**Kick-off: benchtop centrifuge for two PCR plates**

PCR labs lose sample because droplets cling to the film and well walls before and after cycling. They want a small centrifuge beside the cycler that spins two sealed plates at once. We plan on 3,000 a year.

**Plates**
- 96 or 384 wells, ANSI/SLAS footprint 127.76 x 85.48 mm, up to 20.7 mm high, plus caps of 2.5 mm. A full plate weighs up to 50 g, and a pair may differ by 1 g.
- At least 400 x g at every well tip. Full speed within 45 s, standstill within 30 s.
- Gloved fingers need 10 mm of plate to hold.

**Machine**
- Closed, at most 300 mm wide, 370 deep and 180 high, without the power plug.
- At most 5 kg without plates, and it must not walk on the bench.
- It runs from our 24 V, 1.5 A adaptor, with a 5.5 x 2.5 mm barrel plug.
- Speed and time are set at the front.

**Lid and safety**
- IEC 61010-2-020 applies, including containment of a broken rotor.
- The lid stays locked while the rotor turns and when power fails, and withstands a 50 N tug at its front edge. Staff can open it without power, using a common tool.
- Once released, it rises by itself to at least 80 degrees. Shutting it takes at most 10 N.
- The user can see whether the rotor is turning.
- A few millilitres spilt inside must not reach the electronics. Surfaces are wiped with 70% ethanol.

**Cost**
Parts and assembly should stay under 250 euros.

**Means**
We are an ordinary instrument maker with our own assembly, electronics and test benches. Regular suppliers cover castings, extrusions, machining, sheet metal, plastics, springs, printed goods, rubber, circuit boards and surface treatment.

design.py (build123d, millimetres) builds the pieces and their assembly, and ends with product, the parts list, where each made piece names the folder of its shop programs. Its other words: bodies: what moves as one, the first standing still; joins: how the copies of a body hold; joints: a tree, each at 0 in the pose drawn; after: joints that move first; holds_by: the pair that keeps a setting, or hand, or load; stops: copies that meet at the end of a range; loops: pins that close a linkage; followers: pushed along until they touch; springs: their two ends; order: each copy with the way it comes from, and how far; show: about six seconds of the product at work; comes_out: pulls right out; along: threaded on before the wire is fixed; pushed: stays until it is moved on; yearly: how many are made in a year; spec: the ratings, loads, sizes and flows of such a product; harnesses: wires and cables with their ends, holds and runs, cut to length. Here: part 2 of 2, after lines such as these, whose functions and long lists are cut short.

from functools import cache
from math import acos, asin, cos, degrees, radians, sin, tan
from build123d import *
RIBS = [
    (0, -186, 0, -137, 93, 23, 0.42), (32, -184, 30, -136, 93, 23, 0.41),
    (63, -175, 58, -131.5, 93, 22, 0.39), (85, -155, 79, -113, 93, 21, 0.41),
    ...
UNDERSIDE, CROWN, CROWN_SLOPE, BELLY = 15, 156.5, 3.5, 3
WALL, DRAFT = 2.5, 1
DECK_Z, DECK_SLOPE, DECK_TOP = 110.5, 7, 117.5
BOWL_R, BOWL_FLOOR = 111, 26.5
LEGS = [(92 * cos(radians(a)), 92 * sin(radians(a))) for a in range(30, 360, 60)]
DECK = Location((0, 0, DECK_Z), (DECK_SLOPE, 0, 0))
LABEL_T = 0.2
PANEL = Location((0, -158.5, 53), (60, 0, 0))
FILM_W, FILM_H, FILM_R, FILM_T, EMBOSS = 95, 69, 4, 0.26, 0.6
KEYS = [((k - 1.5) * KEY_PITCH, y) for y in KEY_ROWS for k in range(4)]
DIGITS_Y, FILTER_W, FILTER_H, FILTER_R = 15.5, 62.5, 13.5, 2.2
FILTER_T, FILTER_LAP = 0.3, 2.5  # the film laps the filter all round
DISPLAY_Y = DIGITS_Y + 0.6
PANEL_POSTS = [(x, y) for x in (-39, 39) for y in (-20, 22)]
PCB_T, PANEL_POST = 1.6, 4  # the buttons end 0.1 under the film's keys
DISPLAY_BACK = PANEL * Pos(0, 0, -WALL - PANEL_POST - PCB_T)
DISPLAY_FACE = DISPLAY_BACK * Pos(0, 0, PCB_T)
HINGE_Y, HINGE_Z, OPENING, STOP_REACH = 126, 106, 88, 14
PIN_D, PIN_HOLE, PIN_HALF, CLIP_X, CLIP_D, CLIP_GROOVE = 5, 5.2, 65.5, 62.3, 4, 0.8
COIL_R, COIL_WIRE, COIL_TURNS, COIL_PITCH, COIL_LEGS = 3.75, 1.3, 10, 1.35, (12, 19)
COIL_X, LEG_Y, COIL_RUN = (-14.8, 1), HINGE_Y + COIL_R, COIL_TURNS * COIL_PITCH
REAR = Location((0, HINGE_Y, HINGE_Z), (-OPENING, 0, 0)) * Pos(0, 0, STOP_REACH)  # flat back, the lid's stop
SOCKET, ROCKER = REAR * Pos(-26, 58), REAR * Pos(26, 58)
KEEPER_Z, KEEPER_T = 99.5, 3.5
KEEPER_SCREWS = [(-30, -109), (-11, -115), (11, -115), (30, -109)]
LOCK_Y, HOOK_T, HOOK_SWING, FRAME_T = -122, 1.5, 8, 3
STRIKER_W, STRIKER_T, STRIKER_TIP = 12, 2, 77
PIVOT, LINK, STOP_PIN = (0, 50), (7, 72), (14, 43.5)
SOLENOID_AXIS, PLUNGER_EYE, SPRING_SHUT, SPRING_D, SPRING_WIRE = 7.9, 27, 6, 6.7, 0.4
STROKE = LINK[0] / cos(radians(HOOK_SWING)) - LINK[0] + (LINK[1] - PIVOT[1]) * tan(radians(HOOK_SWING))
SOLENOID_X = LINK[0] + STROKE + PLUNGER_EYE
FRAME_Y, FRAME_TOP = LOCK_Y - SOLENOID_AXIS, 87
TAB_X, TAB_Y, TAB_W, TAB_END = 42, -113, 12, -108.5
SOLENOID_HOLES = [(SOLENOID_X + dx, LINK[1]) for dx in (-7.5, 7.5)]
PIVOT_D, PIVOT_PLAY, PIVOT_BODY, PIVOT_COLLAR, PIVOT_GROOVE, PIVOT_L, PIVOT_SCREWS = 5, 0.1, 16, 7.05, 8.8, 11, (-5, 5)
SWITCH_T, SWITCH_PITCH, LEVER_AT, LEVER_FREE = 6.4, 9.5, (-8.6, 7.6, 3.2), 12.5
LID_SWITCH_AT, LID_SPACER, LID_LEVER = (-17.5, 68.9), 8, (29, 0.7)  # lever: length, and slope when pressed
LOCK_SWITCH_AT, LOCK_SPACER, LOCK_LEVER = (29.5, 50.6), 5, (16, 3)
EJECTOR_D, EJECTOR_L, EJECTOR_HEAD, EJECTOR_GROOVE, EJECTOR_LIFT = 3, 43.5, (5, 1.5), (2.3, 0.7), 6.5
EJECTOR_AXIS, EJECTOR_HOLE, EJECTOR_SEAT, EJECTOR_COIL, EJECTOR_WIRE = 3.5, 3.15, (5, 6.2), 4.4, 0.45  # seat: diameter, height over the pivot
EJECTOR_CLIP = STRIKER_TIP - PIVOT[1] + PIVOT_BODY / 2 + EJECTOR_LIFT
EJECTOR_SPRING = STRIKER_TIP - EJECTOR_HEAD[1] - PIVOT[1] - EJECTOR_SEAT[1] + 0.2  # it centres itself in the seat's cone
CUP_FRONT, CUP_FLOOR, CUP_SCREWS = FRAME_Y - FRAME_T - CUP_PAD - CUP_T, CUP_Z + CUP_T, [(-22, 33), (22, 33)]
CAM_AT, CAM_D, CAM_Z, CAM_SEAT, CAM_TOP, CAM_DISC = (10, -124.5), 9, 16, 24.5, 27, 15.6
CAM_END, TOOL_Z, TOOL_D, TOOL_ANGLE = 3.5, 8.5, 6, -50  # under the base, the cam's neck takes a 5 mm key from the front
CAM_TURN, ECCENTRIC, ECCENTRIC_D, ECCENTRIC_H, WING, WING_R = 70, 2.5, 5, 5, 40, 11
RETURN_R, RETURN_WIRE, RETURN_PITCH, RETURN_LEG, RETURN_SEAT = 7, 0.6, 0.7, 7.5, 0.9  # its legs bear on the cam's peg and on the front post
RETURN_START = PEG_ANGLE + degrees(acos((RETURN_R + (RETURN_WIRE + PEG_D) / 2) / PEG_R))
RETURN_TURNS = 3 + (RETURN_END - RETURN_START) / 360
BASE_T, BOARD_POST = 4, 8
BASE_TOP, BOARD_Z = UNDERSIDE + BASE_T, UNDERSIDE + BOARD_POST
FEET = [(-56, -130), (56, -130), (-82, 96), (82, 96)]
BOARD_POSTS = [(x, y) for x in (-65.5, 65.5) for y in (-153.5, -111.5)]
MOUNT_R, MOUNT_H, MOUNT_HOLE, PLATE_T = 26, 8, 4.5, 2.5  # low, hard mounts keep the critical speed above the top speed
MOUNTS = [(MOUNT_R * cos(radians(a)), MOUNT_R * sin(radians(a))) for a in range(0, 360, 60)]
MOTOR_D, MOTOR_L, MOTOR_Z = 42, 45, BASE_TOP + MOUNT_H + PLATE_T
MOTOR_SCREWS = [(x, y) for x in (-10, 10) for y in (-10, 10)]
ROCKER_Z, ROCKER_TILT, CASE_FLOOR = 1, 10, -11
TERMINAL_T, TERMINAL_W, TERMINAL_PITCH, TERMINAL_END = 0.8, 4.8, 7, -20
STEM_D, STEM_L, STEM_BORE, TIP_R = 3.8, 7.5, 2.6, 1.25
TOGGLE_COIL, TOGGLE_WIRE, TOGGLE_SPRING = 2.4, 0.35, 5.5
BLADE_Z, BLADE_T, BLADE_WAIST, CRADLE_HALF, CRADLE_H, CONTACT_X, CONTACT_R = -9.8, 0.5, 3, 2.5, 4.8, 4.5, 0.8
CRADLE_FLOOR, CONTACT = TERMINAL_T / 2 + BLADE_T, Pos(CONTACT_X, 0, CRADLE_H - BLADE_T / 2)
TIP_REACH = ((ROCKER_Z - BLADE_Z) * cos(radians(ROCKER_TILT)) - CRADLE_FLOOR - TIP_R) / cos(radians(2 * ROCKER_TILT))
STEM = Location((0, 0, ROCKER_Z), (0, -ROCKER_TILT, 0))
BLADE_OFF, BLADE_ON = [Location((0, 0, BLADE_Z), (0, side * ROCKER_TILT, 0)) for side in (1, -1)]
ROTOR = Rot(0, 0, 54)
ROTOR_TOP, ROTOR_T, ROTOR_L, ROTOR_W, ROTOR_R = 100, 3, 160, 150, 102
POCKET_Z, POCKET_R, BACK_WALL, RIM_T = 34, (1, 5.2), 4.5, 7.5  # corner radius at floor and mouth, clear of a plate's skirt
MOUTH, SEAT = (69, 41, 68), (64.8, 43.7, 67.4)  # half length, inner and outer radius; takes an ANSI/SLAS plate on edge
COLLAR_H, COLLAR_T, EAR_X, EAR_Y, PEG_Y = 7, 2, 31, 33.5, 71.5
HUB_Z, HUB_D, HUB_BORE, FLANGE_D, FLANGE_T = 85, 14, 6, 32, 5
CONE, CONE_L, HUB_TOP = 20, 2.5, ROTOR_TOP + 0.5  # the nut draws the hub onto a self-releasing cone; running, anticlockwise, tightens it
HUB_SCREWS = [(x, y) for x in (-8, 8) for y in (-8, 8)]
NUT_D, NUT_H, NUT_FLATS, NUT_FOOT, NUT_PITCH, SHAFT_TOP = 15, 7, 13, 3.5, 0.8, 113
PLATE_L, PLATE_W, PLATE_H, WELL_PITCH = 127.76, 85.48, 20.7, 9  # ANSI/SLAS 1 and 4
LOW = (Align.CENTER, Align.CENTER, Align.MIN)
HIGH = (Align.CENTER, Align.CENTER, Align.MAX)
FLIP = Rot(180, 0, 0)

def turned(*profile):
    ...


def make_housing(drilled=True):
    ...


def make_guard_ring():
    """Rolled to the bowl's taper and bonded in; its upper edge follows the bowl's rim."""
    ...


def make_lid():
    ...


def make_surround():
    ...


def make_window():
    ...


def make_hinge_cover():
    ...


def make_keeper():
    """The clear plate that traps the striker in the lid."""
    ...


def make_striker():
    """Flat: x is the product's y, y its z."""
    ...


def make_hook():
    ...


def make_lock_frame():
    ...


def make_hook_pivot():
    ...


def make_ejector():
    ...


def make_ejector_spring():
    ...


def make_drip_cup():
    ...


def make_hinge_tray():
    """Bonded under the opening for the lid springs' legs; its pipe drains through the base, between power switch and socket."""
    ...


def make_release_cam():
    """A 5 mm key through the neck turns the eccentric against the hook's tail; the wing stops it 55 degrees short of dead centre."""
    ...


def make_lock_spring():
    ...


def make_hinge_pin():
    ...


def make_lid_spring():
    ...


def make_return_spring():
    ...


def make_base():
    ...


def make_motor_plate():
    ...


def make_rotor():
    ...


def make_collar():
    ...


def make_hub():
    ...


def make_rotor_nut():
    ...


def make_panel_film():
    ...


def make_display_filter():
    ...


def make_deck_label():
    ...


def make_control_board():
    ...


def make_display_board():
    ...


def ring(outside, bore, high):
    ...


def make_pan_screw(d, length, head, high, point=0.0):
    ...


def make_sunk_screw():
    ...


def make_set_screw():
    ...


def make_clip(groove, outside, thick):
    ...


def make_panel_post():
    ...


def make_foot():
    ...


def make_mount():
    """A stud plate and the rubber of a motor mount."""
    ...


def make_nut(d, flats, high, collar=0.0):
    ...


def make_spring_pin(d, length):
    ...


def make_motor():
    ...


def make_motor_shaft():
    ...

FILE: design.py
def make_solenoid():
    axis = Location((0, 0, SOLENOID_AXIS), (0, 90, 0))
    with BuildPart() as frame:
        Box(30, 16, 14, align=LOW)
        with Locations((0, 0, 1.2)):
            Box(27, 16, 14, align=LOW, mode=Mode.SUBTRACT)
        with Locations((-7.5, 0), (7.5, 0)):
            Hole(1.5, 2)
        with Locations(axis * Pos(0, 0, -6)):
            Cylinder(2.85, 22, align=LOW, mode=Mode.SUBTRACT)
            Cylinder(2.85, 8, align=HIGH)
    with BuildPart() as plunger:
        clip, end = 15 + SPRING_SHUT, PLUNGER_EYE + 3
        add(axis * Pos(0, 0, STROKE) * turned((0, -6), (2.75, -6), (2.75, clip), (4.3, clip), (4.3, clip + 0.6), (2.75, clip + 0.6), (2.75, end), (0, end)))
        with Locations((PLUNGER_EYE + STROKE, 0, SOLENOID_AXIS)):
            Box(10, 6, HOOK_T + 0.4, mode=Mode.SUBTRACT)
            Hole(1)
    return frame.part, ring(10.6, 5.7, 27), plunger.part


def make_microswitch(length, slope):
    with BuildPart() as case:
        with Locations((0, 2.2)):
            Box(19.8, 10.2, SWITCH_T, align=LOW)
        with Locations([(x, -6.1, SWITCH_T / 2) for x in (-8, 0.8, 8)]):
            Box(0.5, 6.4, 3.2)
        with GridLocations(SWITCH_PITCH, 0, 2, 1):
            Hole(1.175)
        with Locations(LEVER_AT):
            Cylinder(0.65, 3.8, mode=Mode.SUBTRACT)
    with BuildPart() as lever:
        with Locations(Location(LEVER_AT, (0, 0, slope))):
            Cylinder(0.6, 3.6)
            Box(length, 0.3, 3.6, align=(Align.MIN, Align.CENTER, Align.CENTER))
    return case.part, lever.part


def make_power_switch():
    with BuildPart() as housing:
        Box(21, 15, 2, align=LOW)
        Box(18.9, 12.7, 12.5, align=HIGH)
        with BuildSketch(Plane.XZ):  # snap wedges
            Polygon((9.4, -8), (10.2, -2.9), (9.7, -WALL), (-9.7, -WALL), (-10.2, -2.9), (-9.4, -8), align=None)
        extrude(amount=2.8, both=True)
        with Locations((0, 0, CASE_FLOOR)):
            Box(16.9, 11.3, 15, align=LOW, mode=Mode.SUBTRACT)
        rest = (BLADE_OFF * CONTACT).position
        with Locations((rest.X, 0, CASE_FLOOR)):  # the open blade rests on this rib
            Box(1.5, TERMINAL_W, rest.Z - CONTACT_R - CASE_FLOOR, align=LOW)
        with Locations((0, 0, ROCKER_Z)):
            Cylinder(0.65, 12.2, rotation=(90, 0, 0), mode=Mode.SUBTRACT)
        add(make_power_terminals(), mode=Mode.SUBTRACT)
    with BuildPart() as rocker:
        with BuildSketch(Plane.XZ):
            Polygon((-7.6, -2.3), (8.2, 0.4), (7.4, 5), (0, 2.3), (-8.2, 2.3), align=None)
        extrude(amount=5.5, both=True)
        with Locations(STEM):
            Cylinder(0.6, 12.1, rotation=(90, 0, 0))
            Cylinder(STEM_D / 2, STEM_L, align=HIGH)
            Cylinder(STEM_BORE / 2, STEM_L, align=HIGH, mode=Mode.SUBTRACT)
    return housing.part, rocker.part


def make_power_terminals():
    """The middle one carries the blade on a round edge between two ears; the outer one is bent over the blade's contact."""
    shut = (BLADE_ON * CONTACT).position + (0, 0, CONTACT_R)
    with BuildPart() as terminals:
        for x, top in ((0, BLADE_Z + 1.5), (TERMINAL_PITCH, shut.Z)):
            with Locations((x, 0, TERMINAL_END)):
                Box(TERMINAL_T, TERMINAL_W, top - TERMINAL_END, align=LOW)
        with Locations((TERMINAL_PITCH + TERMINAL_T / 2, 0, shut.Z)):
            Box(TERMINAL_PITCH + TERMINAL_T - shut.X, TERMINAL_W, TERMINAL_T, align=(Align.MAX, Align.CENTER, Align.MIN))
        with Locations((0, 0, BLADE_Z)):
            Box(TERMINAL_T, BLADE_WAIST + 0.1, 2, align=LOW, mode=Mode.SUBTRACT)
            Cylinder(TERMINAL_T / 2, BLADE_WAIST + 0.1, rotation=(90, 0, 0))
    return terminals.part


def make_contact_blade():
    """A cradle with a contact on its arm; the stem meets its sides and forces a stuck contact open."""
    side, end, low = CRADLE_HALF + BLADE_T, CONTACT_X + 1, TERMINAL_T / 2
    with BuildPart() as blade:
        with BuildSketch(Plane.XZ):
            Polygon((-side, low), (side, low), (side, CRADLE_H - BLADE_T), (end, CRADLE_H - BLADE_T), (end, CRADLE_H), (-side, CRADLE_H), align=None)
            with Locations((0, CRADLE_FLOOR)):
                Rectangle(2 * CRADLE_HALF, CRADLE_H, align=(Align.CENTER, Align.MIN), mode=Mode.SUBTRACT)
        extrude(amount=TERMINAL_W / 2, both=True)
        with GridLocations(0, TERMINAL_W, 1, 2):  # notches for the ears
            Box(TERMINAL_T + 0.4, TERMINAL_W - BLADE_WAIST, 2, align=LOW, mode=Mode.SUBTRACT)
        with Locations(CONTACT):
            Sphere(CONTACT_R)
    return blade.part


def make_rocker_plunger():
    with BuildPart() as plunger:
        Cylinder(TIP_R, TIP_REACH - TOGGLE_SPRING, align=LOW)
        Sphere(TIP_R)
    return plunger.part


def make_socket():
    """Body, contacts and nut; takes a 5.5 x 2.5 barrel plug, centre plus."""
    with BuildPart() as body:
        Cylinder(6, 14, align=HIGH)
        Box(12, 11, 28, mode=Mode.INTERSECT)
        Cylinder(6.9, 2, align=LOW)
        with Locations((0, 0, 2)):
            Hole(3.15, 10)
    with BuildPart() as contacts:
        with Locations((0, 0, -8)):
            Cylinder(1.225, 9, align=LOW)
        with Locations([(0, y, -14) for y in (-4, 0, 4)]):
            Box(2.2, 0.4, 4.5, align=HIGH)
    with BuildPart() as nut:
        with BuildSketch(Plane.XY.offset(-2)):
            RegularPolygon(7, 6, major_radius=False, rotation=30)
            Circle(6.02, mode=Mode.SUBTRACT)
        extrude(amount=-4.3)
    return body.part, contacts.part, nut.part


def make_key_switch():
    """Body and button."""
    with BuildPart() as body:
        Box(6, 6, 3.5, align=LOW)
        with GridLocations(0, 4.5, 1, 2):
            Box(9, 0.7, 0.3, align=LOW)
        with Locations((0, 0, 2.2)):
            Cylinder(1.85, 2, align=LOW, mode=Mode.SUBTRACT)
    return body.part, turned((0, 2.7), (1.75, 2.7), (1.75, 7), (0, 7))


def make_display():
    with BuildPart() as display:
        Box(30, 10, 6, align=LOW)
    return display.part


def make_pcr_plate():
    """Semi-skirted, its face on z = 0 and its wells below."""
    with BuildPart() as plate:
        with BuildSketch():
            RectangleRounded(PLATE_L, PLATE_W, 2)
        extrude(amount=-7.6)
        with Locations((0, 0, -1)):
            Box(PLATE_L - 2, PLATE_W - 2, 8, align=HIGH, mode=Mode.SUBTRACT)
        with GridLocations(WELL_PITCH, WELL_PITCH, 12, 8):
            add(turned((0, -PLATE_H), (1.3, -PLATE_H), (3.15, -8), (3.15, 0), (0, 0)))
            add(turned((0, 0.5 - PLATE_H), (1, 0.5 - PLATE_H), (2.75, -8), (2.75, 0), (0, 0)), mode=Mode.SUBTRACT)
    return plate.part


def front_at(x, z, y):
    """A place on the lock, its z toward the panel."""
    return Location((x, y, z), (90, 0, 0))


def spot(place, *point):
    return list((place * Pos(*point)).position)


def way(place, *point):
    return list((place * Pos(*point)).position - place.position)


def copies(name, count, first=1):
    return [f"{name}-{k}" for k in range(first, first + count)]


def thread(male, d, pitch, z0, z1, x=0, y=0):
    return {"male": male, "d": d, "pitch": pitch, "from": [x, y, z0], "to": [x, y, z1]}


def made(folder, material, finish, **more):
    return {"folder": folder, "material": material, "finish": finish, **more}


def unit(name, material, finish, grams, **more):
    return {"bought": name, "material": material, "finish": finish, "grams": grams, **more}


def put(names, side=None, travel=30):
    return {"put": [names] if isinstance(names, str) else names, **({"from": side, "travel": travel} if side else {})}


def taped(on, at, along, **more):
    return {"by": "tape", "on": on, "at": at, "along": along, **more}


def by_bowl(angle, z, radius=BOWL_R + 9):
    """A place in the bay between bowl and outer wall."""
    return spot(Rot(0, 0, angle), radius, 0, z)


def plug(reference, board="Control board-1"):
    return {"board": board, "ref": reference}


def act(name, joint, grip, at, by, *curve):
    return {"act": name, "joint": joint, "from": curve[0][0], "to": curve[-1][0], "grip": grip, "at": at, "hold": "Housing-1", "by": by, "curve": curve, "source": "worked"}


SOLENOID = Location(Plane((SOLENOID_X, FRAME_Y, LINK[1]), (-1, 0, 0), (0, 1, 0)))
LID_SWITCH = front_at(*LID_SWITCH_AT, FRAME_Y + LID_SPACER + SWITCH_T)
LOCK_SWITCH = front_at(*LOCK_SWITCH_AT, FRAME_Y + LOCK_SPACER + SWITCH_T) * Rot(0, 0, 180)
SWITCH_SEATS = [switch * Pos(side * SWITCH_PITCH / 2, 0) * FLIP for switch in (LID_SWITCH, LOCK_SWITCH) for side in (-1, 1)]
EJECTOR = Pos(0, FRAME_Y + EJECTOR_AXIS, STRIKER_TIP)
RETURN = Location((*CAM_AT, CUP_FLOOR + RETURN_SEAT + RETURN_WIRE / 2), (0, 0, RETURN_START))
HINGE = Location(Plane((0, HINGE_Y, HINGE_Z), (0, 1, 0), (1, 0, 0)))
SIDES = [ROTOR, ROTOR * Rot(0, 0, 180)]
PLATES = [side * Location((0, SEAT[2] - PLATE_H - 0.1, POCKET_Z + PLATE_W / 2), (90, 0, 0)) for side in SIDES]
UP, DOWN, FRONT, BACK, LEFT, RIGHT = [0, 0, 1], [0, 0, -1], [0, -1, 0], [0, 1, 0], [-1, 0, 0], [1, 0, 0]
PANEL_OUT, PANEL_IN, REAR_OUT = way(PANEL, 0, 0, 1), way(PANEL, 0, 0, -1), way(REAR, 0, 0, 1)
LID_NOSE, LID_OPEN, NUT_OFF = [0, RIBS[0][3], RIBS[0][4]], {"hook": HOOK_SWING, "lid": OPENING}, 360 * (SHAFT_TOP - HUB_TOP) / NUT_PITCH

if __name__ == "__main__":
    m3x5, m3x6, m3x8 = [make_pan_screw(3, n, 5.6, 2.4) for n in (5, 6, 8)]
    m2x16, m2x20 = [make_pan_screw(2, n, 4, 1.6) for n in (16, 20)]
    m4x8, lock_nut = make_pan_screw(4, 8, 8, 3.1), make_nut(4, 7, 3.2, 1.8)
    keeper_screw, collar_screw = make_pan_screw(2.2, 9.5, 4.2, 1.8, 1.8), make_pan_screw(2.9, 9.5, 5.5, 2.4, 2.3)
    sunk, clip, foot, label, collar = make_sunk_screw(), make_clip(CLIP_D, 9, 0.7), make_foot(), make_deck_label(), make_collar()
    lid_spring, plate, mount, solenoid = make_lid_spring(), make_pcr_plate(), make_mount(), make_solenoid()
    lid_switch, lock_switch = make_microswitch(*LID_LEVER), make_microswitch(*LOCK_LEVER)
    power_switch, socket, key = make_power_switch(), make_socket(), make_key_switch()
    assembly = Compound(children=[
        Location() * make_housing(),  # Housing-1
        Location() * make_guard_ring(),  # Guard ring-1
        Location() * make_hinge_tray(),  # Hinge tray-1
        *[Pos(x, y, BASE_TOP) * FLIP * turned((1.5, -4), (2, -4), (2, 0), (1.5, 0)) for x, y in LEGS],  # Insert
        Pos(0, 0, UNDERSIDE) * make_base(),  # Base-1
        *[Pos(x, y, UNDERSIDE) * FLIP * m3x8 for x, y in LEGS],  # Base screw
        *[Pos(x, y, UNDERSIDE) * foot for x, y in FEET],  # Foot
        *[Pos(x, y, UNDERSIDE) * turned((2.15, -4.2), (5.3, -4.2), (5.3, -3.2), (2.15, -3.2)) for x, y in FEET],  # Foot washer
        *[Pos(x, y, UNDERSIDE - 4.2) * FLIP * m4x8 for x, y in FEET],  # Foot screw
        *[Pos(x, y, BASE_TOP) * mount[0] for x, y in MOUNTS],  # Mount stud
        *[Pos(x, y, BASE_TOP) * mount[1] for x, y in MOUNTS],  # Mount rubber
        *[Pos(x, y, BASE_TOP + MOUNT_H) * FLIP * mount[0] for x, y in MOUNTS],  # Mount top
        *[Pos(p) * seat * lock_nut for seat in (Pos(0, 0, UNDERSIDE) * FLIP, Pos(0, 0, MOTOR_Z)) for p in MOUNTS],  # Mount nut
        Pos(0, 0, MOTOR_Z - PLATE_T) * make_motor_plate(),  # Motor plate-1
        *[Pos(x, y, MOTOR_Z - PLATE_T) * FLIP * m3x6 for x, y in MOTOR_SCREWS],  # Motor screw
        Pos(0, 0, MOTOR_Z) * make_motor(),  # Motor-1
        ROTOR * Pos(0, 0, MOTOR_Z) * make_motor_shaft(),  # Motor shaft-1
        ROTOR * Pos(0, 0, HUB_Z) * make_hub(),  # Hub-1
        ROTOR * make_rotor(),  # Rotor-1
        *[ROTOR * Pos(x, y, ROTOR_TOP) * sunk for x, y in HUB_SCREWS],  # Hub screw
        *[side * Pos(0, 0, ROTOR_TOP) * collar for side in SIDES],  # Collar
        *[side * Pos(x, EAR_Y, ROTOR_TOP + COLLAR_T) * collar_screw for side in SIDES for x in (-EAR_X, EAR_X)],  # Collar screw
        ROTOR * Pos(0, 0, HUB_TOP) * make_rotor_nut(),  # Rotor nut-1
        *[side * Location((2.5, 0, HUB_TOP + NUT_H / 2), (0, 90, 0)) * make_set_screw() for side in SIDES],  # Nut set screw
        *[place * plate for place in PLATES],  # PCR plate
        Location() * make_lid(),  # Lid-1
        Location() * make_surround(),  # Surround-1
        Location() * make_window(),  # Window-1
        Location() * make_hinge_cover(),  # Hinge cover-1
        Pos(0, 0, KEEPER_Z) * make_keeper(),  # Keeper-1
        *[Pos(x, y, KEEPER_Z + 1) * FLIP * keeper_screw for x, y in KEEPER_SCREWS],  # Keeper screw
        Location(Plane.YZ.offset(-STRIKER_T / 2)) * make_striker(),  # Striker-1
        HINGE * make_hinge_pin(),  # Hinge pin-1
        *[HINGE * turn * Pos(0, 0, CLIP_X + 0.05) * clip for turn in (Rot(0, 0, 180), Rot(0, 180, 0))],  # Clip
        *[HINGE * Pos(0, 0, x) * lid_spring for x in COIL_X],  # Lid spring
        Location() * make_lock_frame(),  # Lock frame-1
        *[Pos(x, TAB_Y, FRAME_TOP + WALL) * m3x6 for x in (-TAB_X, TAB_X)],  # Lock screw
        *[front_at(x, PIVOT[1], FRAME_Y - FRAME_T) * m3x8 for x in PIVOT_SCREWS],  # Pivot screw
        front_at(*PIVOT, FRAME_Y) * FLIP * make_hook_pivot(),  # Hook pivot-1
        front_at(*PIVOT, LOCK_Y + HOOK_T / 2) * make_hook(),  # Hook-1
        front_at(*PIVOT, FRAME_Y + PIVOT_GROOVE + 0.05) * FLIP * clip,  # Clip-3
        front_at(*STOP_PIN, FRAME_Y - FRAME_T) * make_spring_pin(3, 16),  # Stop pin-1
        front_at(*LINK, LOCK_Y - 5) * make_spring_pin(2, 10),  # Link pin-1
        SOLENOID * solenoid[0],  # Solenoid frame-1
        SOLENOID * Location((-13.5, 0, SOLENOID_AXIS), (0, 90, 0)) * solenoid[1],  # Solenoid coil-1
        SOLENOID * solenoid[2],  # Solenoid plunger-1
        SOLENOID * Location((15, 0, SOLENOID_AXIS), (0, 90, 0)) * make_lock_spring(),  # Lock spring-1
        *[front_at(x, z, FRAME_Y - FRAME_T) * ring(7, 3.2, 0.5) for x, z in SOLENOID_HOLES],  # Solenoid washer
        *[front_at(x, z, FRAME_Y - FRAME_T - 0.5) * m3x5 for x, z in SOLENOID_HOLES],  # Solenoid screw
        EJECTOR * make_ejector(),  # Ejector-1
        EJECTOR * Pos(0, 0, -EJECTOR_HEAD[1] - EJECTOR_SPRING) * make_ejector_spring(),  # Ejector spring-1
        EJECTOR * Pos(0, 0, -EJECTOR_CLIP) * FLIP * make_clip(EJECTOR_GROOVE[0], 6, 0.6),  # Ejector clip-1
        LID_SWITCH * lid_switch[0],  # Lid switch-1
        LID_SWITCH * lid_switch[1],  # Lid switch lever-1
        LOCK_SWITCH * lock_switch[0],  # Lock switch-1
        LOCK_SWITCH * lock_switch[1],  # Lock switch lever-1
        *[seat * Pos(0, 0, -SWITCH_T) * ring(4, 2.2, -LID_SPACER) for seat in SWITCH_SEATS[:2]],  # Lid switch spacer
        *[seat * Pos(0, 0, -SWITCH_T) * ring(4, 2.2, -LOCK_SPACER) for seat in SWITCH_SEATS[2:]],  # Lock switch spacer
        *[seat * ring(5, 2.2, 0.3) for seat in SWITCH_SEATS],  # Switch washer
        *[seat * Pos(0, 0, 0.3) * m2x20 for seat in SWITCH_SEATS[:2]],  # Switch screw
        *[seat * Pos(0, 0, 0.3) * m2x16 for seat in SWITCH_SEATS[2:]],  # Lock switch screw
        Location() * make_drip_cup(),  # Drip cup-1
        *[front_at(x, z, CUP_FRONT + 0.06) * m3x8 for x, z in CUP_SCREWS],  # Cup screw
        Pos(*CAM_AT, CAM_SEAT) * make_release_cam(),  # Release cam-1
        RETURN * make_return_spring(),  # Return spring-1
        Pos(0, 0, BOARD_Z) * make_control_board(),  # Control board-1
        *[Pos(x, y, UNDERSIDE) * ring(4.2, 3, BOARD_POST) for x, y in BOARD_POSTS],  # Board post
        *[Pos(x, y, BOARD_Z + PCB_T) * m3x6 for x, y in BOARD_POSTS],  # Board screw
        DISPLAY_BACK * make_display_board(),  # Display board-1
        *[DISPLAY_BACK * Pos(p) * make_panel_post() for p in PANEL_POSTS],  # Panel post
        *[PANEL * Pos(p) * sunk for p in PANEL_POSTS],  # Panel screw
        DISPLAY_FACE * Pos(0, DISPLAY_Y) * make_display(),  # LED display-1
        *[DISPLAY_FACE * Pos(p) * key[0] for p in KEYS],  # Key switch
        *[DISPLAY_FACE * Pos(p) * key[1] for p in KEYS],  # Key button
        PANEL * make_panel_film(),  # Panel film-1
        PANEL * Pos(0, DIGITS_Y, -FILTER_T) * make_display_filter(),  # Display filter-1
        *[DECK * turn * label for turn in (Location(), Location((0, 0, LABEL_T), (0, 180, 0)))],  # Deck label
        ROCKER * power_switch[0],  # Power switch-1
        ROCKER * power_switch[1],  # Power rocker-1
        ROCKER * make_power_terminals(),  # Power terminals-1
        ROCKER * BLADE_OFF * make_contact_blade(),  # Contact blade-1
        ROCKER * STEM * Pos(0, 0, -TIP_REACH) * make_rocker_plunger(),  # Rocker plunger-1
        ROCKER * STEM * Pos(0, 0, -TOGGLE_SPRING) * ring(TOGGLE_COIL, TOGGLE_COIL - 2 * TOGGLE_WIRE, TOGGLE_SPRING),  # Rocker spring-1
        SOCKET * socket[0],  # DC socket-1
        SOCKET * socket[1],  # Socket contacts-1
        SOCKET * Pos(0, 0, 2 - WALL) * socket[2],  # Socket nut-1
    ])

WHITE, GREY = "#f4f4f2 plastic", "#dcdcda plastic"
MOTOR = "brushless DC motor 24 V 26 W, 4000 rpm, with Hall sensors, 42 x 45, ordered with rear mounting, long shaft, cone seat and M5 end"
MOUNT = "rubber buffer mount 15 x 8 M4, two studs 10 mm, 70 Shore A, 290 N/mm pressing, 44 N/mm sideways"
FOOT = "rubber foot 20 x 15, screw hole M4, 9 kg"
PULL = "pull solenoid 24 V, pulse winding 24 W at 5% duty with thermal fuse, frame 30 x 16 x 14, forked plunger"
MICRO = "sealed subminiature microswitch 20 x 10 x 6.4, IP67, lever {} mm, gold contacts 0.1 A, solder tags, holes 9.5 apart".format
ON_OFF = "rectangular rocker switch 21 x 15, cut-out 19.2 x 13, 1-pole, 6 A, 3 N, with coil spring 2.2 N/mm, free length 7.5"
JACK = "DC barrel socket, panel 5.5 x 2.5, M12, 24 V 5 A"
TACT = "tactile switch 6 x 6 x 7, surface mount, 1.6 N"

product = {
    "name": "PCR plate centrifuge",
    "yearly": 3000,
    "pieces": {
        "Housing": made("housing", "ABS", WHITE),
        "Guard ring": made("guard_ring", "stainless steel 304", "stainless steel"),
        "Hinge tray": made("hinge_tray", "ABS", "black plastic"),
        "Lid": made("lid", "ABS", WHITE),
        "Surround": made("surround", "ABS", "#ececea plastic"),
        "Window": made("window", "PC", "clear"),
        "Hinge cover": made("hinge_cover", "ABS", WHITE),
        "Keeper": made("keeper", "PC", "clear"),
        "Striker": made("striker", "stainless steel 304", "stainless steel"),
        "Hinge pin": made("hinge_pin", "stainless steel 420", "stainless steel"),
        "Lid spring": made("lid_spring", "stainless spring steel 301", "stainless steel", flexible=True),
        "Base": made("base", "mild steel S235", "zinc steel"),
        "Motor plate": made("motor_plate", "mild steel S235", "zinc steel"),
        "Hub": made("hub", "aluminium 6061-T6", "aluminium"),
        "Rotor": made("rotor", "PA6-GF30", GREY),
        "Collar": made("collar", "PA6-GF30", GREY),
        "Rotor nut": made("rotor_nut", "stainless steel 303", "stainless steel"),
        "Lock frame": made("lock_frame", "mild steel S235", "zinc steel"),
        "Hook": made("hook", "stainless steel 420", "stainless steel"),
        "Hook pivot": made("hook_pivot", "brass C360", "brass"),
        "Lock spring": made("lock_spring", "stainless steel 304", "stainless steel"),
        "Release cam": made("release_cam", "acetal (POM)", "black plastic"),
        "Return spring": made("return_spring", "stainless spring steel 301", "stainless steel", flexible=True),
        "Drip cup": made("drip_cup", "ABS", "black plastic"),
        "Ejector": made("ejector", "stainless steel 304", "stainless steel"),
        "Ejector spring": made("ejector_spring", "stainless steel 304", "stainless steel"),
        "Control board": made("control_board", "FR4", "green"),
        "Display board": made("display_board", "FR4", "black"),
        "Panel film": made("panel_film", "PET", "#06041e plastic"),
        "Display filter": made("display_filter", "PC", "#14130e clear"),
        "Deck label": made("deck_label", "PET", "#06041e plastic"),
        "PCR plate": unit("96-well PCR plate, semi-skirted, 0.2 ml", "PP", "clear", 28, prop=True),
        "Motor": unit(MOTOR, "steel and copper", "blackened steel", 330, threads=[thread(False, 3, 0.5, 0, 5, *p) for p in MOTOR_SCREWS]),
        "Motor shaft": unit(MOTOR, "steel", "steel", 26, threads=[thread(True, 5, 0.8, ROTOR_TOP - 2 - MOTOR_Z, SHAFT_TOP - MOTOR_Z)]),
        "Mount stud": unit(MOUNT, "zinc steel", "zinc steel", 2.9, threads=[thread(True, 4, 0.7, 0, -10)]),
        "Mount rubber": unit(MOUNT, "rubber, 70 shore a", "black rubber", 1.1, flexible=True),
        "Mount top": unit(MOUNT, "zinc steel", "zinc steel", 2.9, threads=[thread(True, 4, 0.7, 0, -10)]),
        "Foot": unit(FOOT, "rubber", "black rubber", 4),
        "Foot washer": unit(FOOT, "zinc steel", "zinc steel", 0.6),
        "Solenoid frame": unit(PULL, "zinc steel", "zinc steel", 11, threads=[thread(False, 3, 0.5, 0, 1.2, x) for x in (-7.5, 7.5)]),
        "Solenoid coil": unit(PULL, "copper wire", "black tape", 14),
        "Solenoid plunger": unit(PULL, "nickel-plated steel", "steel", 6),
        "Lid switch": unit(MICRO(LID_LEVER[0]), "pbt", "black plastic", 1.6),
        "Lid switch lever": unit(MICRO(LID_LEVER[0]), "stainless steel 301", "stainless steel", 0.27),
        "Lock switch": unit(MICRO(LOCK_LEVER[0]), "pbt", "black plastic", 1.6),
        "Lock switch lever": unit(MICRO(LOCK_LEVER[0]), "stainless steel 301", "stainless steel", 0.15),
        "Lid switch spacer": unit("round spacer M2 x 8, bore 2.2, outside 4, brass", "brass", "nickel", 0.6),
        "Lock switch spacer": unit("round spacer M2 x 5, bore 2.2, outside 4, brass", "brass", "nickel", 0.37),
        "Power switch": unit(ON_OFF, "pa66", "black plastic", 1.4),
        "Power rocker": unit(ON_OFF, "pa66", "black plastic", 0.9),
        "Power terminals": unit(ON_OFF, "brass, silver-plated", "silver", 0.98),
        "Contact blade": unit(ON_OFF, "brass, silver-plated", "silver", 0.34),
        "Rocker plunger": unit(ON_OFF, "pom", "white plastic", 0.03),
        "Rocker spring": unit(ON_OFF, "spring steel", "steel", 0.05),
        "DC socket": unit(JACK, "pa6, glass-filled", "black plastic", 2, threads=[thread(True, 12, 1, -14, 0)]),
        "Socket contacts": unit(JACK, "brass, nickel-plated", "nickel", 0.55),
        "Socket nut": unit(JACK, "brass, nickel-plated", "nickel", 2.1, threads=[thread(False, 12, 1, -6.3, -2)]),
        "Key switch": unit(TACT, "pa6", "black plastic", 0.25),
        "Key button": unit(TACT, "pom", "grey plastic", 0.06),
        "LED display": unit("LED display 2841BW, four digits of 7 mm, common anode, white, 30 x 10 x 6, pin rows 7.62 apart", "epoxy", "black plastic", 2),
        "Insert": {"bought": "INSERT M3x4"},
        "Board post": {"bought": "STANDOFF M3x8"},
        "Panel post": unit("broaching standoff for circuit boards, M3 x 4, 6 across", "steel", "zinc steel", 0.75, threads=[thread(False, 3, 0.5, 0, PCB_T + PANEL_POST)]),
        "Clip": {"bought": "DIN6799 4"},
        "Ejector clip": {"bought": "DIN6799 2.3"},
        "Nut set screw": unit("set screw with nylon tip M3 x 5, socket 1.5", "stainless steel", "black steel", 0.15, threads=[thread(True, 3, 0.5, 0.75, 5)]),
        "Stop pin": unit("slotted spring pin ISO 8752 3 x 16, heavy duty, 6.32 kN", "spring steel", "blackened steel", 0.53),
        "Link pin": unit("slotted spring pin ISO 8752 2 x 10, heavy duty, 2.82 kN", "spring steel", "blackened steel", 0.15),
        "Base screw": {"bought": "ISO7045 M3x8"},
        "Foot screw": {"bought": "ISO7045 M4x8"},
        "Mount nut": {"bought": "ISO10511 M4"},
        "Motor screw": {"bought": "ISO7045 M3x6"},
        "Lock screw": {"bought": "ISO7045 M3x6"},
        "Board screw": {"bought": "ISO7045 M3x6"},
        "Solenoid screw": {"bought": "ISO7045 M3x5"},
        "Solenoid washer": {"bought": "ISO7089 M3"},
        "Pivot screw": {"bought": "ISO7045 M3x8"},
        "Cup screw": {"bought": "ISO7045 M3x8"},
        "Switch screw": {"bought": "ISO7045 M2x20"},
        "Lock switch screw": {"bought": "ISO7045 M2x16"},
        "Switch washer": {"bought": "ISO7089 M2"},
        "Hub screw": {"bought": "ISO10642 M3x8"},
        "Panel screw": {"bought": "ISO10642 M3x8"},
        "Collar screw": {"bought": "TAPPING 2.9x9.5"},
        "Keeper screw": {"bought": "TAPPING 2.2x9.5"},
    },
    "bodies": {
        "frame": ["Housing-1"],  # with the motor, which sways a little on its mounts
        "lid": ["Lid-1", "Surround-1", "Window-1", "Hinge cover-1", "Keeper-1", "Striker-1", *copies("Keeper screw", 4)],
        "shaft": ["Motor shaft-1"],
        "nut": ["Rotor nut-1", *copies("Nut set screw", 2)],  # their nylon tips drag on the thread and lock it
        "rotor": ["Hub-1", "Rotor-1", *copies("Hub screw", 4), *copies("Collar", 2), *copies("Collar screw", 4)],
        "far plate": ["PCR plate-1"],
        "near plate": ["PCR plate-2"],
        "hook": ["Hook-1"],
        "plunger": ["Solenoid plunger-1", "Link pin-1"],
        "cam": ["Release cam-1"],
        "ejector": ["Ejector-1", "Ejector clip-1"],
        "switch lever": ["Lid switch lever-1"],
        "lock switch lever": ["Lock switch lever-1"],
        "rocker": ["Power rocker-1", "Rocker spring-1"],
        "rocker plunger": ["Rocker plunger-1"],
        "contact blade": ["Contact blade-1"],
        **{f"button {k}": [c] for k, c in enumerate(copies("Key button", 8), 1)},
    },
    "joins": [
        *[[c, "Housing-1", "press"] for c in copies("Insert", 6)],  # knurled and set by heat
        *[[c, "Base-1", "press"] for c in copies("Board post", 4)],  # self-clinching
        *[[c, "Display board-1", "press"] for c in copies("Panel post", 4)],  # by their knurl
        *[[c, "Display board-1", "solder"] for c in ["LED display-1", *copies("Key switch", 8)]],
        *[[c, "Housing-1", "glue"] for c in ["Panel film-1", "Display filter-1", *copies("Deck label", 2)]],  # self-adhesive, none under the keys
        *[[c, "Hub-1", "glue"] for c in copies("Hub screw", 4)],  # thread locker, here and in the next four lines
        *[[c, "Motor-1", "glue"] for c in copies("Motor screw", 4)],
        *[[c, "Base-1", "glue"] for c in copies("Foot screw", 4)],
        *[[c, "Hook pivot-1", "glue"] for c in copies("Pivot screw", 2)],
        *[[c, "Lock frame-1", "glue"] for name in ("Switch screw", "Lock switch screw") for c in copies(name, 2)],
        ["Guard ring-1", "Housing-1", "glue"], ["Hinge tray-1", "Housing-1", "glue"],
        ["Surround-1", "Lid-1", "glue"], ["Hinge cover-1", "Lid-1", "glue"], ["Window-1", "Surround-1", "glue"], ["Panel film-1", "Display filter-1", "glue"],
        ["Stop pin-1", "Lock frame-1", "press"], ["Link pin-1", "Solenoid plunger-1", "press"], ["Power switch-1", "Housing-1", "snap"],
    ],
    "joints": [
        {"name": "hook", "type": "hinge", "on": "frame", "moves": "hook", "at": [PIVOT[0], LOCK_Y, PIVOT[1]], "axis": BACK, "range": [0, HOOK_SWING]},
        {"name": "solenoid", "type": "slide", "on": "frame", "moves": "plunger", "at": [SOLENOID_X, LOCK_Y, LINK[1]], "axis": RIGHT, "range": [0, STROKE]},
        {"name": "lid", "type": "hinge", "on": "frame", "moves": "lid", "at": [0, HINGE_Y, HINGE_Z], "axis": LEFT, "range": [0, OPENING],
         "after": {"hook": HOOK_SWING}, "holds_by": ["Hook-1", "Striker-1"]},
        {"name": "rotor", "type": "hinge", "on": "frame", "moves": "shaft", "at": [0, 0, HUB_Z], "axis": UP},
        {"name": "rotor nut", "type": "screw", "on": "shaft", "moves": "nut", "at": [0, 0, HUB_TOP], "axis": UP, "pitch": NUT_PITCH,
         "range": [0, NUT_OFF], "comes_out": True, "after": LID_OPEN},
        # The rotor rests on the shaft's cone, and each plate loosely on its pocket's floor
        {"name": "rotor lift", "type": "slide", "on": "shaft", "moves": "rotor", "at": [0, 0, HUB_Z], "axis": UP,
         "range": [0, DECK_TOP - POCKET_Z], "comes_out": True, "holds_by": "hand", "after": {**LID_OPEN, "rotor nut": NUT_OFF}},
        *[{"name": name, "type": "slide", "on": "rotor", "moves": name, "at": list(place.position), "axis": UP, "range": [0, 80], "comes_out": True, "holds_by": "hand",
           "after": LID_OPEN} for name, place in zip(("far plate", "near plate"), PLATES)],
        {"name": "release", "type": "hinge", "on": "frame", "moves": "cam", "at": [*CAM_AT, CUP_FLOOR], "axis": DOWN, "range": [0, CAM_TURN]},
        {"name": "ejector", "type": "slide", "on": "frame", "moves": "ejector", "at": spot(EJECTOR, 0, 0, PIVOT[1] - STRIKER_TIP), "axis": UP, "range": [0, EJECTOR_LIFT]},
        {"name": "lid switch", "type": "hinge", "on": "frame", "moves": "switch lever", "at": spot(LID_SWITCH, LEVER_AT), "axis": BACK, "range": [LID_LEVER[1] - LEVER_FREE, 0.9]},
        {"name": "lock switch", "type": "hinge", "on": "frame", "moves": "lock switch lever", "at": spot(LOCK_SWITCH, LEVER_AT), "axis": BACK, "range": [LOCK_LEVER[1] - LEVER_FREE, 1]},
        {"name": "power", "type": "hinge", "on": "frame", "moves": "rocker", "at": spot(ROCKER, 0, 0, ROCKER_Z), "axis": way(ROCKER, 0, 1, 0), "range": [0, 2 * ROCKER_TILT],
         "holds_by": ["Rocker plunger-1", "Contact blade-1"]},
        {"name": "toggle", "type": "slide", "on": "rocker", "moves": "rocker plunger", "at": spot(ROCKER * STEM, 0, 0, -STEM_L), "axis": way(ROCKER * STEM, 0, 0, 1), "range": [0, 0.5]},
        {"name": "contact", "type": "hinge", "on": "frame", "moves": "contact blade", "at": spot(ROCKER, 0, 0, BLADE_Z), "axis": way(ROCKER, 0, -1, 0), "range": [0, 2 * ROCKER_TILT]},
        *[{"name": f"key {k}", "type": "slide", "on": "frame", "moves": f"button {k}", "at": spot(PANEL, p), "axis": PANEL_IN, "range": [0, 0.25]}
          for k, p in enumerate(KEYS, 1)],
    ],
    "stops": [
        {"joint": "lid", "at": 0, "between": ["Lid-1", "Housing-1"]},
        {"joint": "lid", "at": OPENING, "between": ["Lid-1", "Housing-1"]},
        {"joint": "hook", "at": 0, "between": ["Hook-1", "Stop pin-1"]},
        {"joint": "solenoid", "at": STROKE, "between": ["Solenoid plunger-1", "Solenoid frame-1"]},
        *[{"joint": "release", "at": end, "between": ["Release cam-1", "Drip cup-1"]} for end in (0, CAM_TURN)],
        {"joint": "ejector", "at": EJECTOR_LIFT, "between": ["Ejector clip-1", "Hook pivot-1"]},
        {"joint": "contact", "at": 0, "between": ["Contact blade-1", "Power switch-1"]},
        {"joint": "contact", "at": 2 * ROCKER_TILT, "between": ["Contact blade-1", "Power terminals-1"]},
    ],
    "loops": [{"between": ["hook", "plunger"], "type": "slot", "at": [LINK[0], LOCK_Y, LINK[1]], "axis": BACK, "along": UP}],
    "followers": [
        {"joint": "hook", "between": ["Hook-1", "Release cam-1", "Link pin-1"], "pushed": True},
        {"joint": "ejector", "between": ["Ejector-1", "Striker-1"], "toward": 1},
        {"joint": "lid switch", "between": ["Lid switch lever-1", "Striker-1"], "toward": -1},
        {"joint": "lock switch", "between": ["Lock switch lever-1", "Hook-1"], "toward": -1},
        {"joint": "contact", "between": ["Contact blade-1", "Power rocker-1"], "pushed": True},  # the plunger tips it a little ahead of the stem
        {"joint": "toggle", "between": ["Rocker plunger-1", "Contact blade-1"], "toward": -1},
    ],

    "springs": [
        {"copy": "Lock spring-1", "from": ["frame", spot(SOLENOID, 15, 0, SOLENOID_AXIS)], "to": ["plunger", spot(SOLENOID, 15 + SPRING_SHUT + STROKE, 0, SOLENOID_AXIS)]},
        {"copy": "Ejector spring-1", "from": ["frame", spot(EJECTOR, 0, 0, -EJECTOR_HEAD[1] - EJECTOR_SPRING)], "to": ["ejector", spot(EJECTOR, 0, 0, -EJECTOR_HEAD[1])]},
        {"copy": "Return spring-1", "from": ["cam", spot(RETURN, RETURN_R, -RETURN_LEG, 0)],
         "to": ["frame", spot(RETURN * Rot(0, 0, 360 * RETURN_TURNS), RETURN_R, RETURN_LEG, RETURN_TURNS * RETURN_PITCH)]},
        {"copy": "Rocker spring-1", "from": ["rocker", spot(ROCKER, 0, 0, ROCKER_Z)], "to": ["rocker plunger", spot(ROCKER * STEM, 0, 0, -TOGGLE_SPRING)]},
        # Shutting the lid winds these up; they lift it when the hook lets go.
        *[{"copy": c, "from": ["frame", [x, LEG_Y, HINGE_Z - COIL_LEGS[0]]], "to": ["lid", [x + COIL_RUN, LEG_Y, HINGE_Z + COIL_LEGS[1]]]}
          for c, x in zip(copies("Lid spring", 2), COIL_X)],
    ],
    "harnesses": [  # those from the housing lie in loops beside the bowl, so that the chassis can be set down next to it while plugged in
        {"name": "Power", "after": "Socket nut-1",
         "ends": {"jack": {"on": "Socket contacts-1", "by": "solder", "at": spot(SOCKET, 1.1, -2, -17), "out": RIGHT, "row": UP, "pitch": 4},
                  "switch": {"on": "Power terminals-1", "by": "solder", "at": spot(ROCKER, TERMINAL_PITCH / 2, TERMINAL_W / 2, TERMINAL_END + 2), "out": DOWN, "row": RIGHT, "pitch": TERMINAL_PITCH},
                  "board": plug("J1")},
         "holds": {f"t{k}": taped("Housing-1", by_bowl(a, 26, BOWL_R - 0.6), way(Rot(0, 0, a), 0, -1, 0)) for k, a in enumerate((88, 55, 10, -35))},
         "runs": [["jack", 45, "t0", 66, "t1", 90, by_bowl(32, 26, 113), "t2", 90, by_bowl(-12, 26, 113),
                   "t3", 200, [76, -96, 26], [86, -116, 28], [97, -98, 34], [96, -80, 44], [84, -94, 50], [72, -114, 60], "board"],
                  ["t0", 45, [20, 118, 28], "switch"]],
         "wires": [["DC", "jack.1", "switch.1", "AWG22 red", 1.5], ["VIN", "switch.2", "board.1", "AWG22 red", 1.5], ["GND", "jack.2", "board.2", "AWG22 black", 1.5]]},
        {"name": "Motor", "after": "Board screw-4",
         "ends": {"motor": {"on": "Motor-1", "by": "lead", "at": [0, -MOTOR_D / 2, MOTOR_Z + 6], "out": FRONT, "row": RIGHT, "pitch": 1.5}, "board": plug("J2")},
         "holds": {"t0": taped("Base-1", [-10, -55, BASE_TOP + 2.2], [-0.5, -0.85, 0]), "t1": taped("Base-1", [-32, -90, BASE_TOP + 2.2], [-0.5, -0.85, 0])},
         "runs": [["motor", 48, [0, -31, 28], "t0", 43, "t1", 75, [-43, -107, 32], [-43, -114, 52], "board"]],
         "wires": [[net, f"motor.{k}", f"board.{k}", f"AWG{24 if k < 4 else 26} {colour}", 1.5 if k < 4 else 0.02] for k, (net, colour) in enumerate(zip(
             "U V W GND +5V HALL_A HALL_B HALL_C".split(), "yellow green blue black red orange brown white".split()), 1)]},
        {"name": "Lock", "after": "Cup screw-2",
         "ends": {"coil": {"on": "Solenoid coil-1", "by": "lead", "at": spot(SOLENOID, -8, -5.3, SOLENOID_AXIS), "out": DOWN, "row": RIGHT, "pitch": 2},
                  "switch": {"on": "Lock switch-1", "by": "solder", "at": spot(LOCK_SWITCH, -3.6, -7.5, 1.6), "out": BACK, "row": RIGHT, "pitch": 8.8}, "board": plug("J3")},
         "holds": {"t0": taped("Housing-1", by_bowl(-58, 60, BOWL_R + 3.4), way(Rot(0, 0, -58), 0, 1, 0), after="@lock")},
         "runs": [["coil", 38, [47, -114, 55], "t0"], ["switch", 38, "t0"],
                  ["t0", 200, by_bowl(-42, 58, 117), by_bowl(-30, 68), by_bowl(-42, 80), [68, -106, 78], [57, -124, 70], [57, -134, 54], "board"]],
         "wires": [["+24V", "coil.1", "board.1", "AWG26 red", 1], ["COIL", "coil.2", "board.2", "AWG26 black", 1],
                   ["LID", "switch.2", "board.3", "AWG26 white", 0.01], ["LOCKED", "switch.1", "board.4", "AWG26 blue", 0.01]]},
        {"name": "Lid switch", "after": "@lock",
         "ends": {"switch": {"on": "Lid switch-1", "by": "solder", "at": spot(LID_SWITCH, -3.6, -9.3, 3.2), "out": DOWN, "row": RIGHT, "pitch": 8.8}, "board": plug("J4")},
         "holds": {"t0": taped("Housing-1", by_bowl(-122, 60, BOWL_R + 3), way(Rot(0, 0, -122), 0, -1, 0))},
         "runs": [["switch", 60, [-30, -116, 50], [-45, -107, 58], "t0", 200, by_bowl(-138, 58, 117), by_bowl(-153, 68), by_bowl(-138, 80), [-74, -106, 78], [-66, -122, 60], "board"]],
         "wires": [["FEED", "switch.1", "board.1", "AWG26 red", 0.01], ["LID", "switch.2", "board.2", "AWG26 white", 0.01]]},
        {"name": "Panel", "after": "@display",
         "ends": {"display": plug("J1", "Display board-1"), "board": plug("J5")},
         "runs": [{"cover": "twisted", "via": ["display", 220, [-42, -133, 50], [-58, -112, 44], [-76, -94, 36], [-97, -82, 38], [-94, -104, 46], [-78, -130, 54], "board"]}],
         "wires": [[net, f"display.{k}", f"board.{k}", f"AWG26 {colour}", 0.1] for k, (net, colour) in enumerate(zip(
             "+5V GND CLK DIO".split(), "red black yellow white".split()), 1)]},
    ],
    "spec": {
        "size": [266, 333, 159], "grams": 4700, "volts": 24, "watts": 24, "rpm": 2500, "rcf": 470,
        "mates": [["PCR plate-1", "wells 96"]], "wetted": copies("PCR plate", 2), "meets": ["water", "ethanol"], "range_c": [5, 40],
        "work": [{"drive": "solenoid", "by": "motor", "out": "hook", "travel": HOOK_SWING, "newtons": 46, "rated": 4.5}],
        "acts": [
            act("switch on", "power", "Power rocker-1", spot(ROCKER, 6, 0, 4.5), ["Rocker spring-1", ["Rocker plunger-1", "Contact blade-1"]],
                [0, 2.9], [7.5, 2.3], [12.5, -0.6], [2 * ROCKER_TILT, -1.3]),
            act("key press", "key 8", "Key button-8", spot(PANEL, *KEYS[7], EMBOSS - 0.1), ["the bought switch's dome, and the film"], [0, 0.8], [0.15, 3.6], [0.2, 3.3], [0.25, 4.3]),
            act("open lid", "lid", "Lid-1", LID_NOSE, copies("Lid spring", 2), [5, -0.35], [35, -0.25], [OPENING, -0.5]),
            act("load plate", "near plate", "PCR plate-2", spot(PLATES[1], 0, PLATE_W / 2 - 4, 0), [], [80, -0.3], [0, -0.3]),
            act("close and latch lid", "lid", "Lid-1", LID_NOSE, [*copies("Lid spring", 2), "Ejector spring-1", "the sprung hook and the switch's lever"],
                [OPENING, 0.5], [35, 0.25], [2.2, 0.4], [1.4, 4], [1, 3.4], [0, 5]),
            act("lift", "near plate", "PCR plate-2", spot(PLATES[1], 0, PLATE_W / 2 - 4, 0), [], [0, 0.3], [80, 0.3]),
            act("rotor fix", "rotor nut", "Rotor nut-1", spot(ROTOR, 0, NUT_FLATS / 2, ROTOR_TOP + 5), [["Rotor nut-1", "Hub-1"]], [NUT_OFF, 5], [25, 5], [0, 2500]),
            act("release the lock without power", "release", "Release cam-1", [*CAM_AT, CAM_END], ["Return spring-1", "Lock spring-1", ["Release cam-1", "Hook-1"]],
                [0, 9], [17, 18], [CAM_TURN, 35]),
        ],
    },
    "order": [
        put("Housing-1"), put(copies("Insert", 6), DOWN), put("Guard ring-1", UP, 100),
        {"group": "display", "steps": [
            put("Display board-1"), put(copies("Panel post", 4), PANEL_OUT), put("LED display-1", PANEL_OUT),
            put(copies("Key switch", 8) + copies("Key button", 8), PANEL_OUT)]},
        {"put": ["@display"], "path": [way(PANEL, 0, 0, -5), [0, 0, -80]]},
        put(copies("Panel screw", 4), PANEL_OUT), put("Display filter-1", PANEL_OUT), put("Panel film-1", PANEL_OUT),
        {"group": "lock", "steps": [
            put("Lock frame-1"), put("Stop pin-1", BACK),
            {"group": "pivot", "steps": [put("Hook pivot-1"), put("Ejector spring-1", UP), put("Ejector-1", UP, 50), put("Ejector clip-1", LEFT)]},
            put("@pivot", BACK), put(copies("Pivot screw", 2), FRONT),
            put("Hook-1", BACK), put("Clip-3", LEFT),
            {"group": "solenoid", "steps": [
                put(["Solenoid frame-1", "Solenoid coil-1"]), put("Lock spring-1", LEFT), put("Solenoid plunger-1", LEFT, 45)]},
            put("@solenoid", RIGHT, 60), put(copies("Solenoid washer", 2), FRONT), put(copies("Solenoid screw", 2), FRONT), put("Link pin-1", BACK),
            put(copies("Lid switch spacer", 2) + copies("Lock switch spacer", 2), BACK),
            put(["Lid switch-1", "Lid switch lever-1"], BACK), put(["Lock switch-1", "Lock switch lever-1"], BACK),
            put(copies("Switch washer", 4), BACK), put(copies("Switch screw", 2) + copies("Lock switch screw", 2), BACK),
            {"group": "cup", "steps": [put("Drip cup-1"), put("Return spring-1", UP), put("Release cam-1", UP, 40)]},
            put("@cup", DOWN), put(copies("Cup screw", 2), FRONT)]},
        put("@lock", DOWN, 90), put(copies("Lock screw", 2), UP), put(copies("Deck label", 2), UP),
        {"put": copies("Lid spring", 2), "path": [[0, 0, -120]]},  # held on a short pin, which the hinge pin drives out
        put("Hinge tray-1", DOWN, 110),
        put(["Power switch-1", "Power rocker-1", "Power terminals-1", "Contact blade-1", "Rocker plunger-1", "Rocker spring-1"], REAR_OUT),
        put(["DC socket-1", "Socket contacts-1"], REAR_OUT),
        {"put": ["Socket nut-1"], "path": [way(REAR, 0, 0, -18), [0, 0, -60]]},
        {"group": "chassis", "steps": [
            put("Base-1"), put(copies("Board post", 4), DOWN),
            put(copies("Foot", 4) + copies("Foot washer", 4), DOWN), put(copies("Foot screw", 4), DOWN),
            put(copies("Mount stud", 6) + copies("Mount rubber", 6) + copies("Mount top", 6), UP), put(copies("Mount nut", 6), DOWN),
            put("Motor plate-1", UP), put(copies("Mount nut", 6, 7), UP), put(["Motor-1", "Motor shaft-1"], UP), put(copies("Motor screw", 4), DOWN),
            put("Control board-1", UP), put(copies("Board screw", 4), UP)]},
        put("@chassis", DOWN, 110), put(copies("Base screw", 6), DOWN),
        {"group": "rotor", "steps": [
            put("Rotor-1"), put("Hub-1", DOWN, 80), put(copies("Hub screw", 4), UP), put(copies("Collar", 2), UP), put(copies("Collar screw", 4), UP)]},
        {"group": "nut", "steps": [put("Rotor nut-1"), *[put(c, way(side, 1, 0, 0)) for c, side in zip(copies("Nut set screw", 2), SIDES)]]},
        put("@rotor", UP, 100), put("@nut", UP), put(copies("PCR plate", 2), UP, 100),
        {"group": "lid", "steps": [
            put("Lid-1"), put("Window-1", UP), put("Surround-1", UP), put("Hinge cover-1", UP, 50),
            put("Striker-1", DOWN), put("Keeper-1", DOWN, 40), put(copies("Keeper screw", 4), DOWN)]},
        put("@lid", UP, 60),  # pinned on while open, over the springs' legs, then shut
        put("Hinge pin-1", RIGHT, 170), put(copies("Clip", 2), BACK),
    ],
    "show": [
        {"move": {"power": 2 * ROCKER_TILT}, "seconds": 0.2},
        {"light": True, "seconds": 0.2},
        {"move": {"rotor": 1080}, "seconds": 1.2},
        {"move": {"hook": HOOK_SWING}, "seconds": 0.2},
        {"move": {"lid": OPENING}, "seconds": 1.4},
        {"move": {"rotor": 1440}, "seconds": 1.6},
        {"move": {"near plate": 80, "far plate": 80}, "seconds": 1.2},
    ],
}
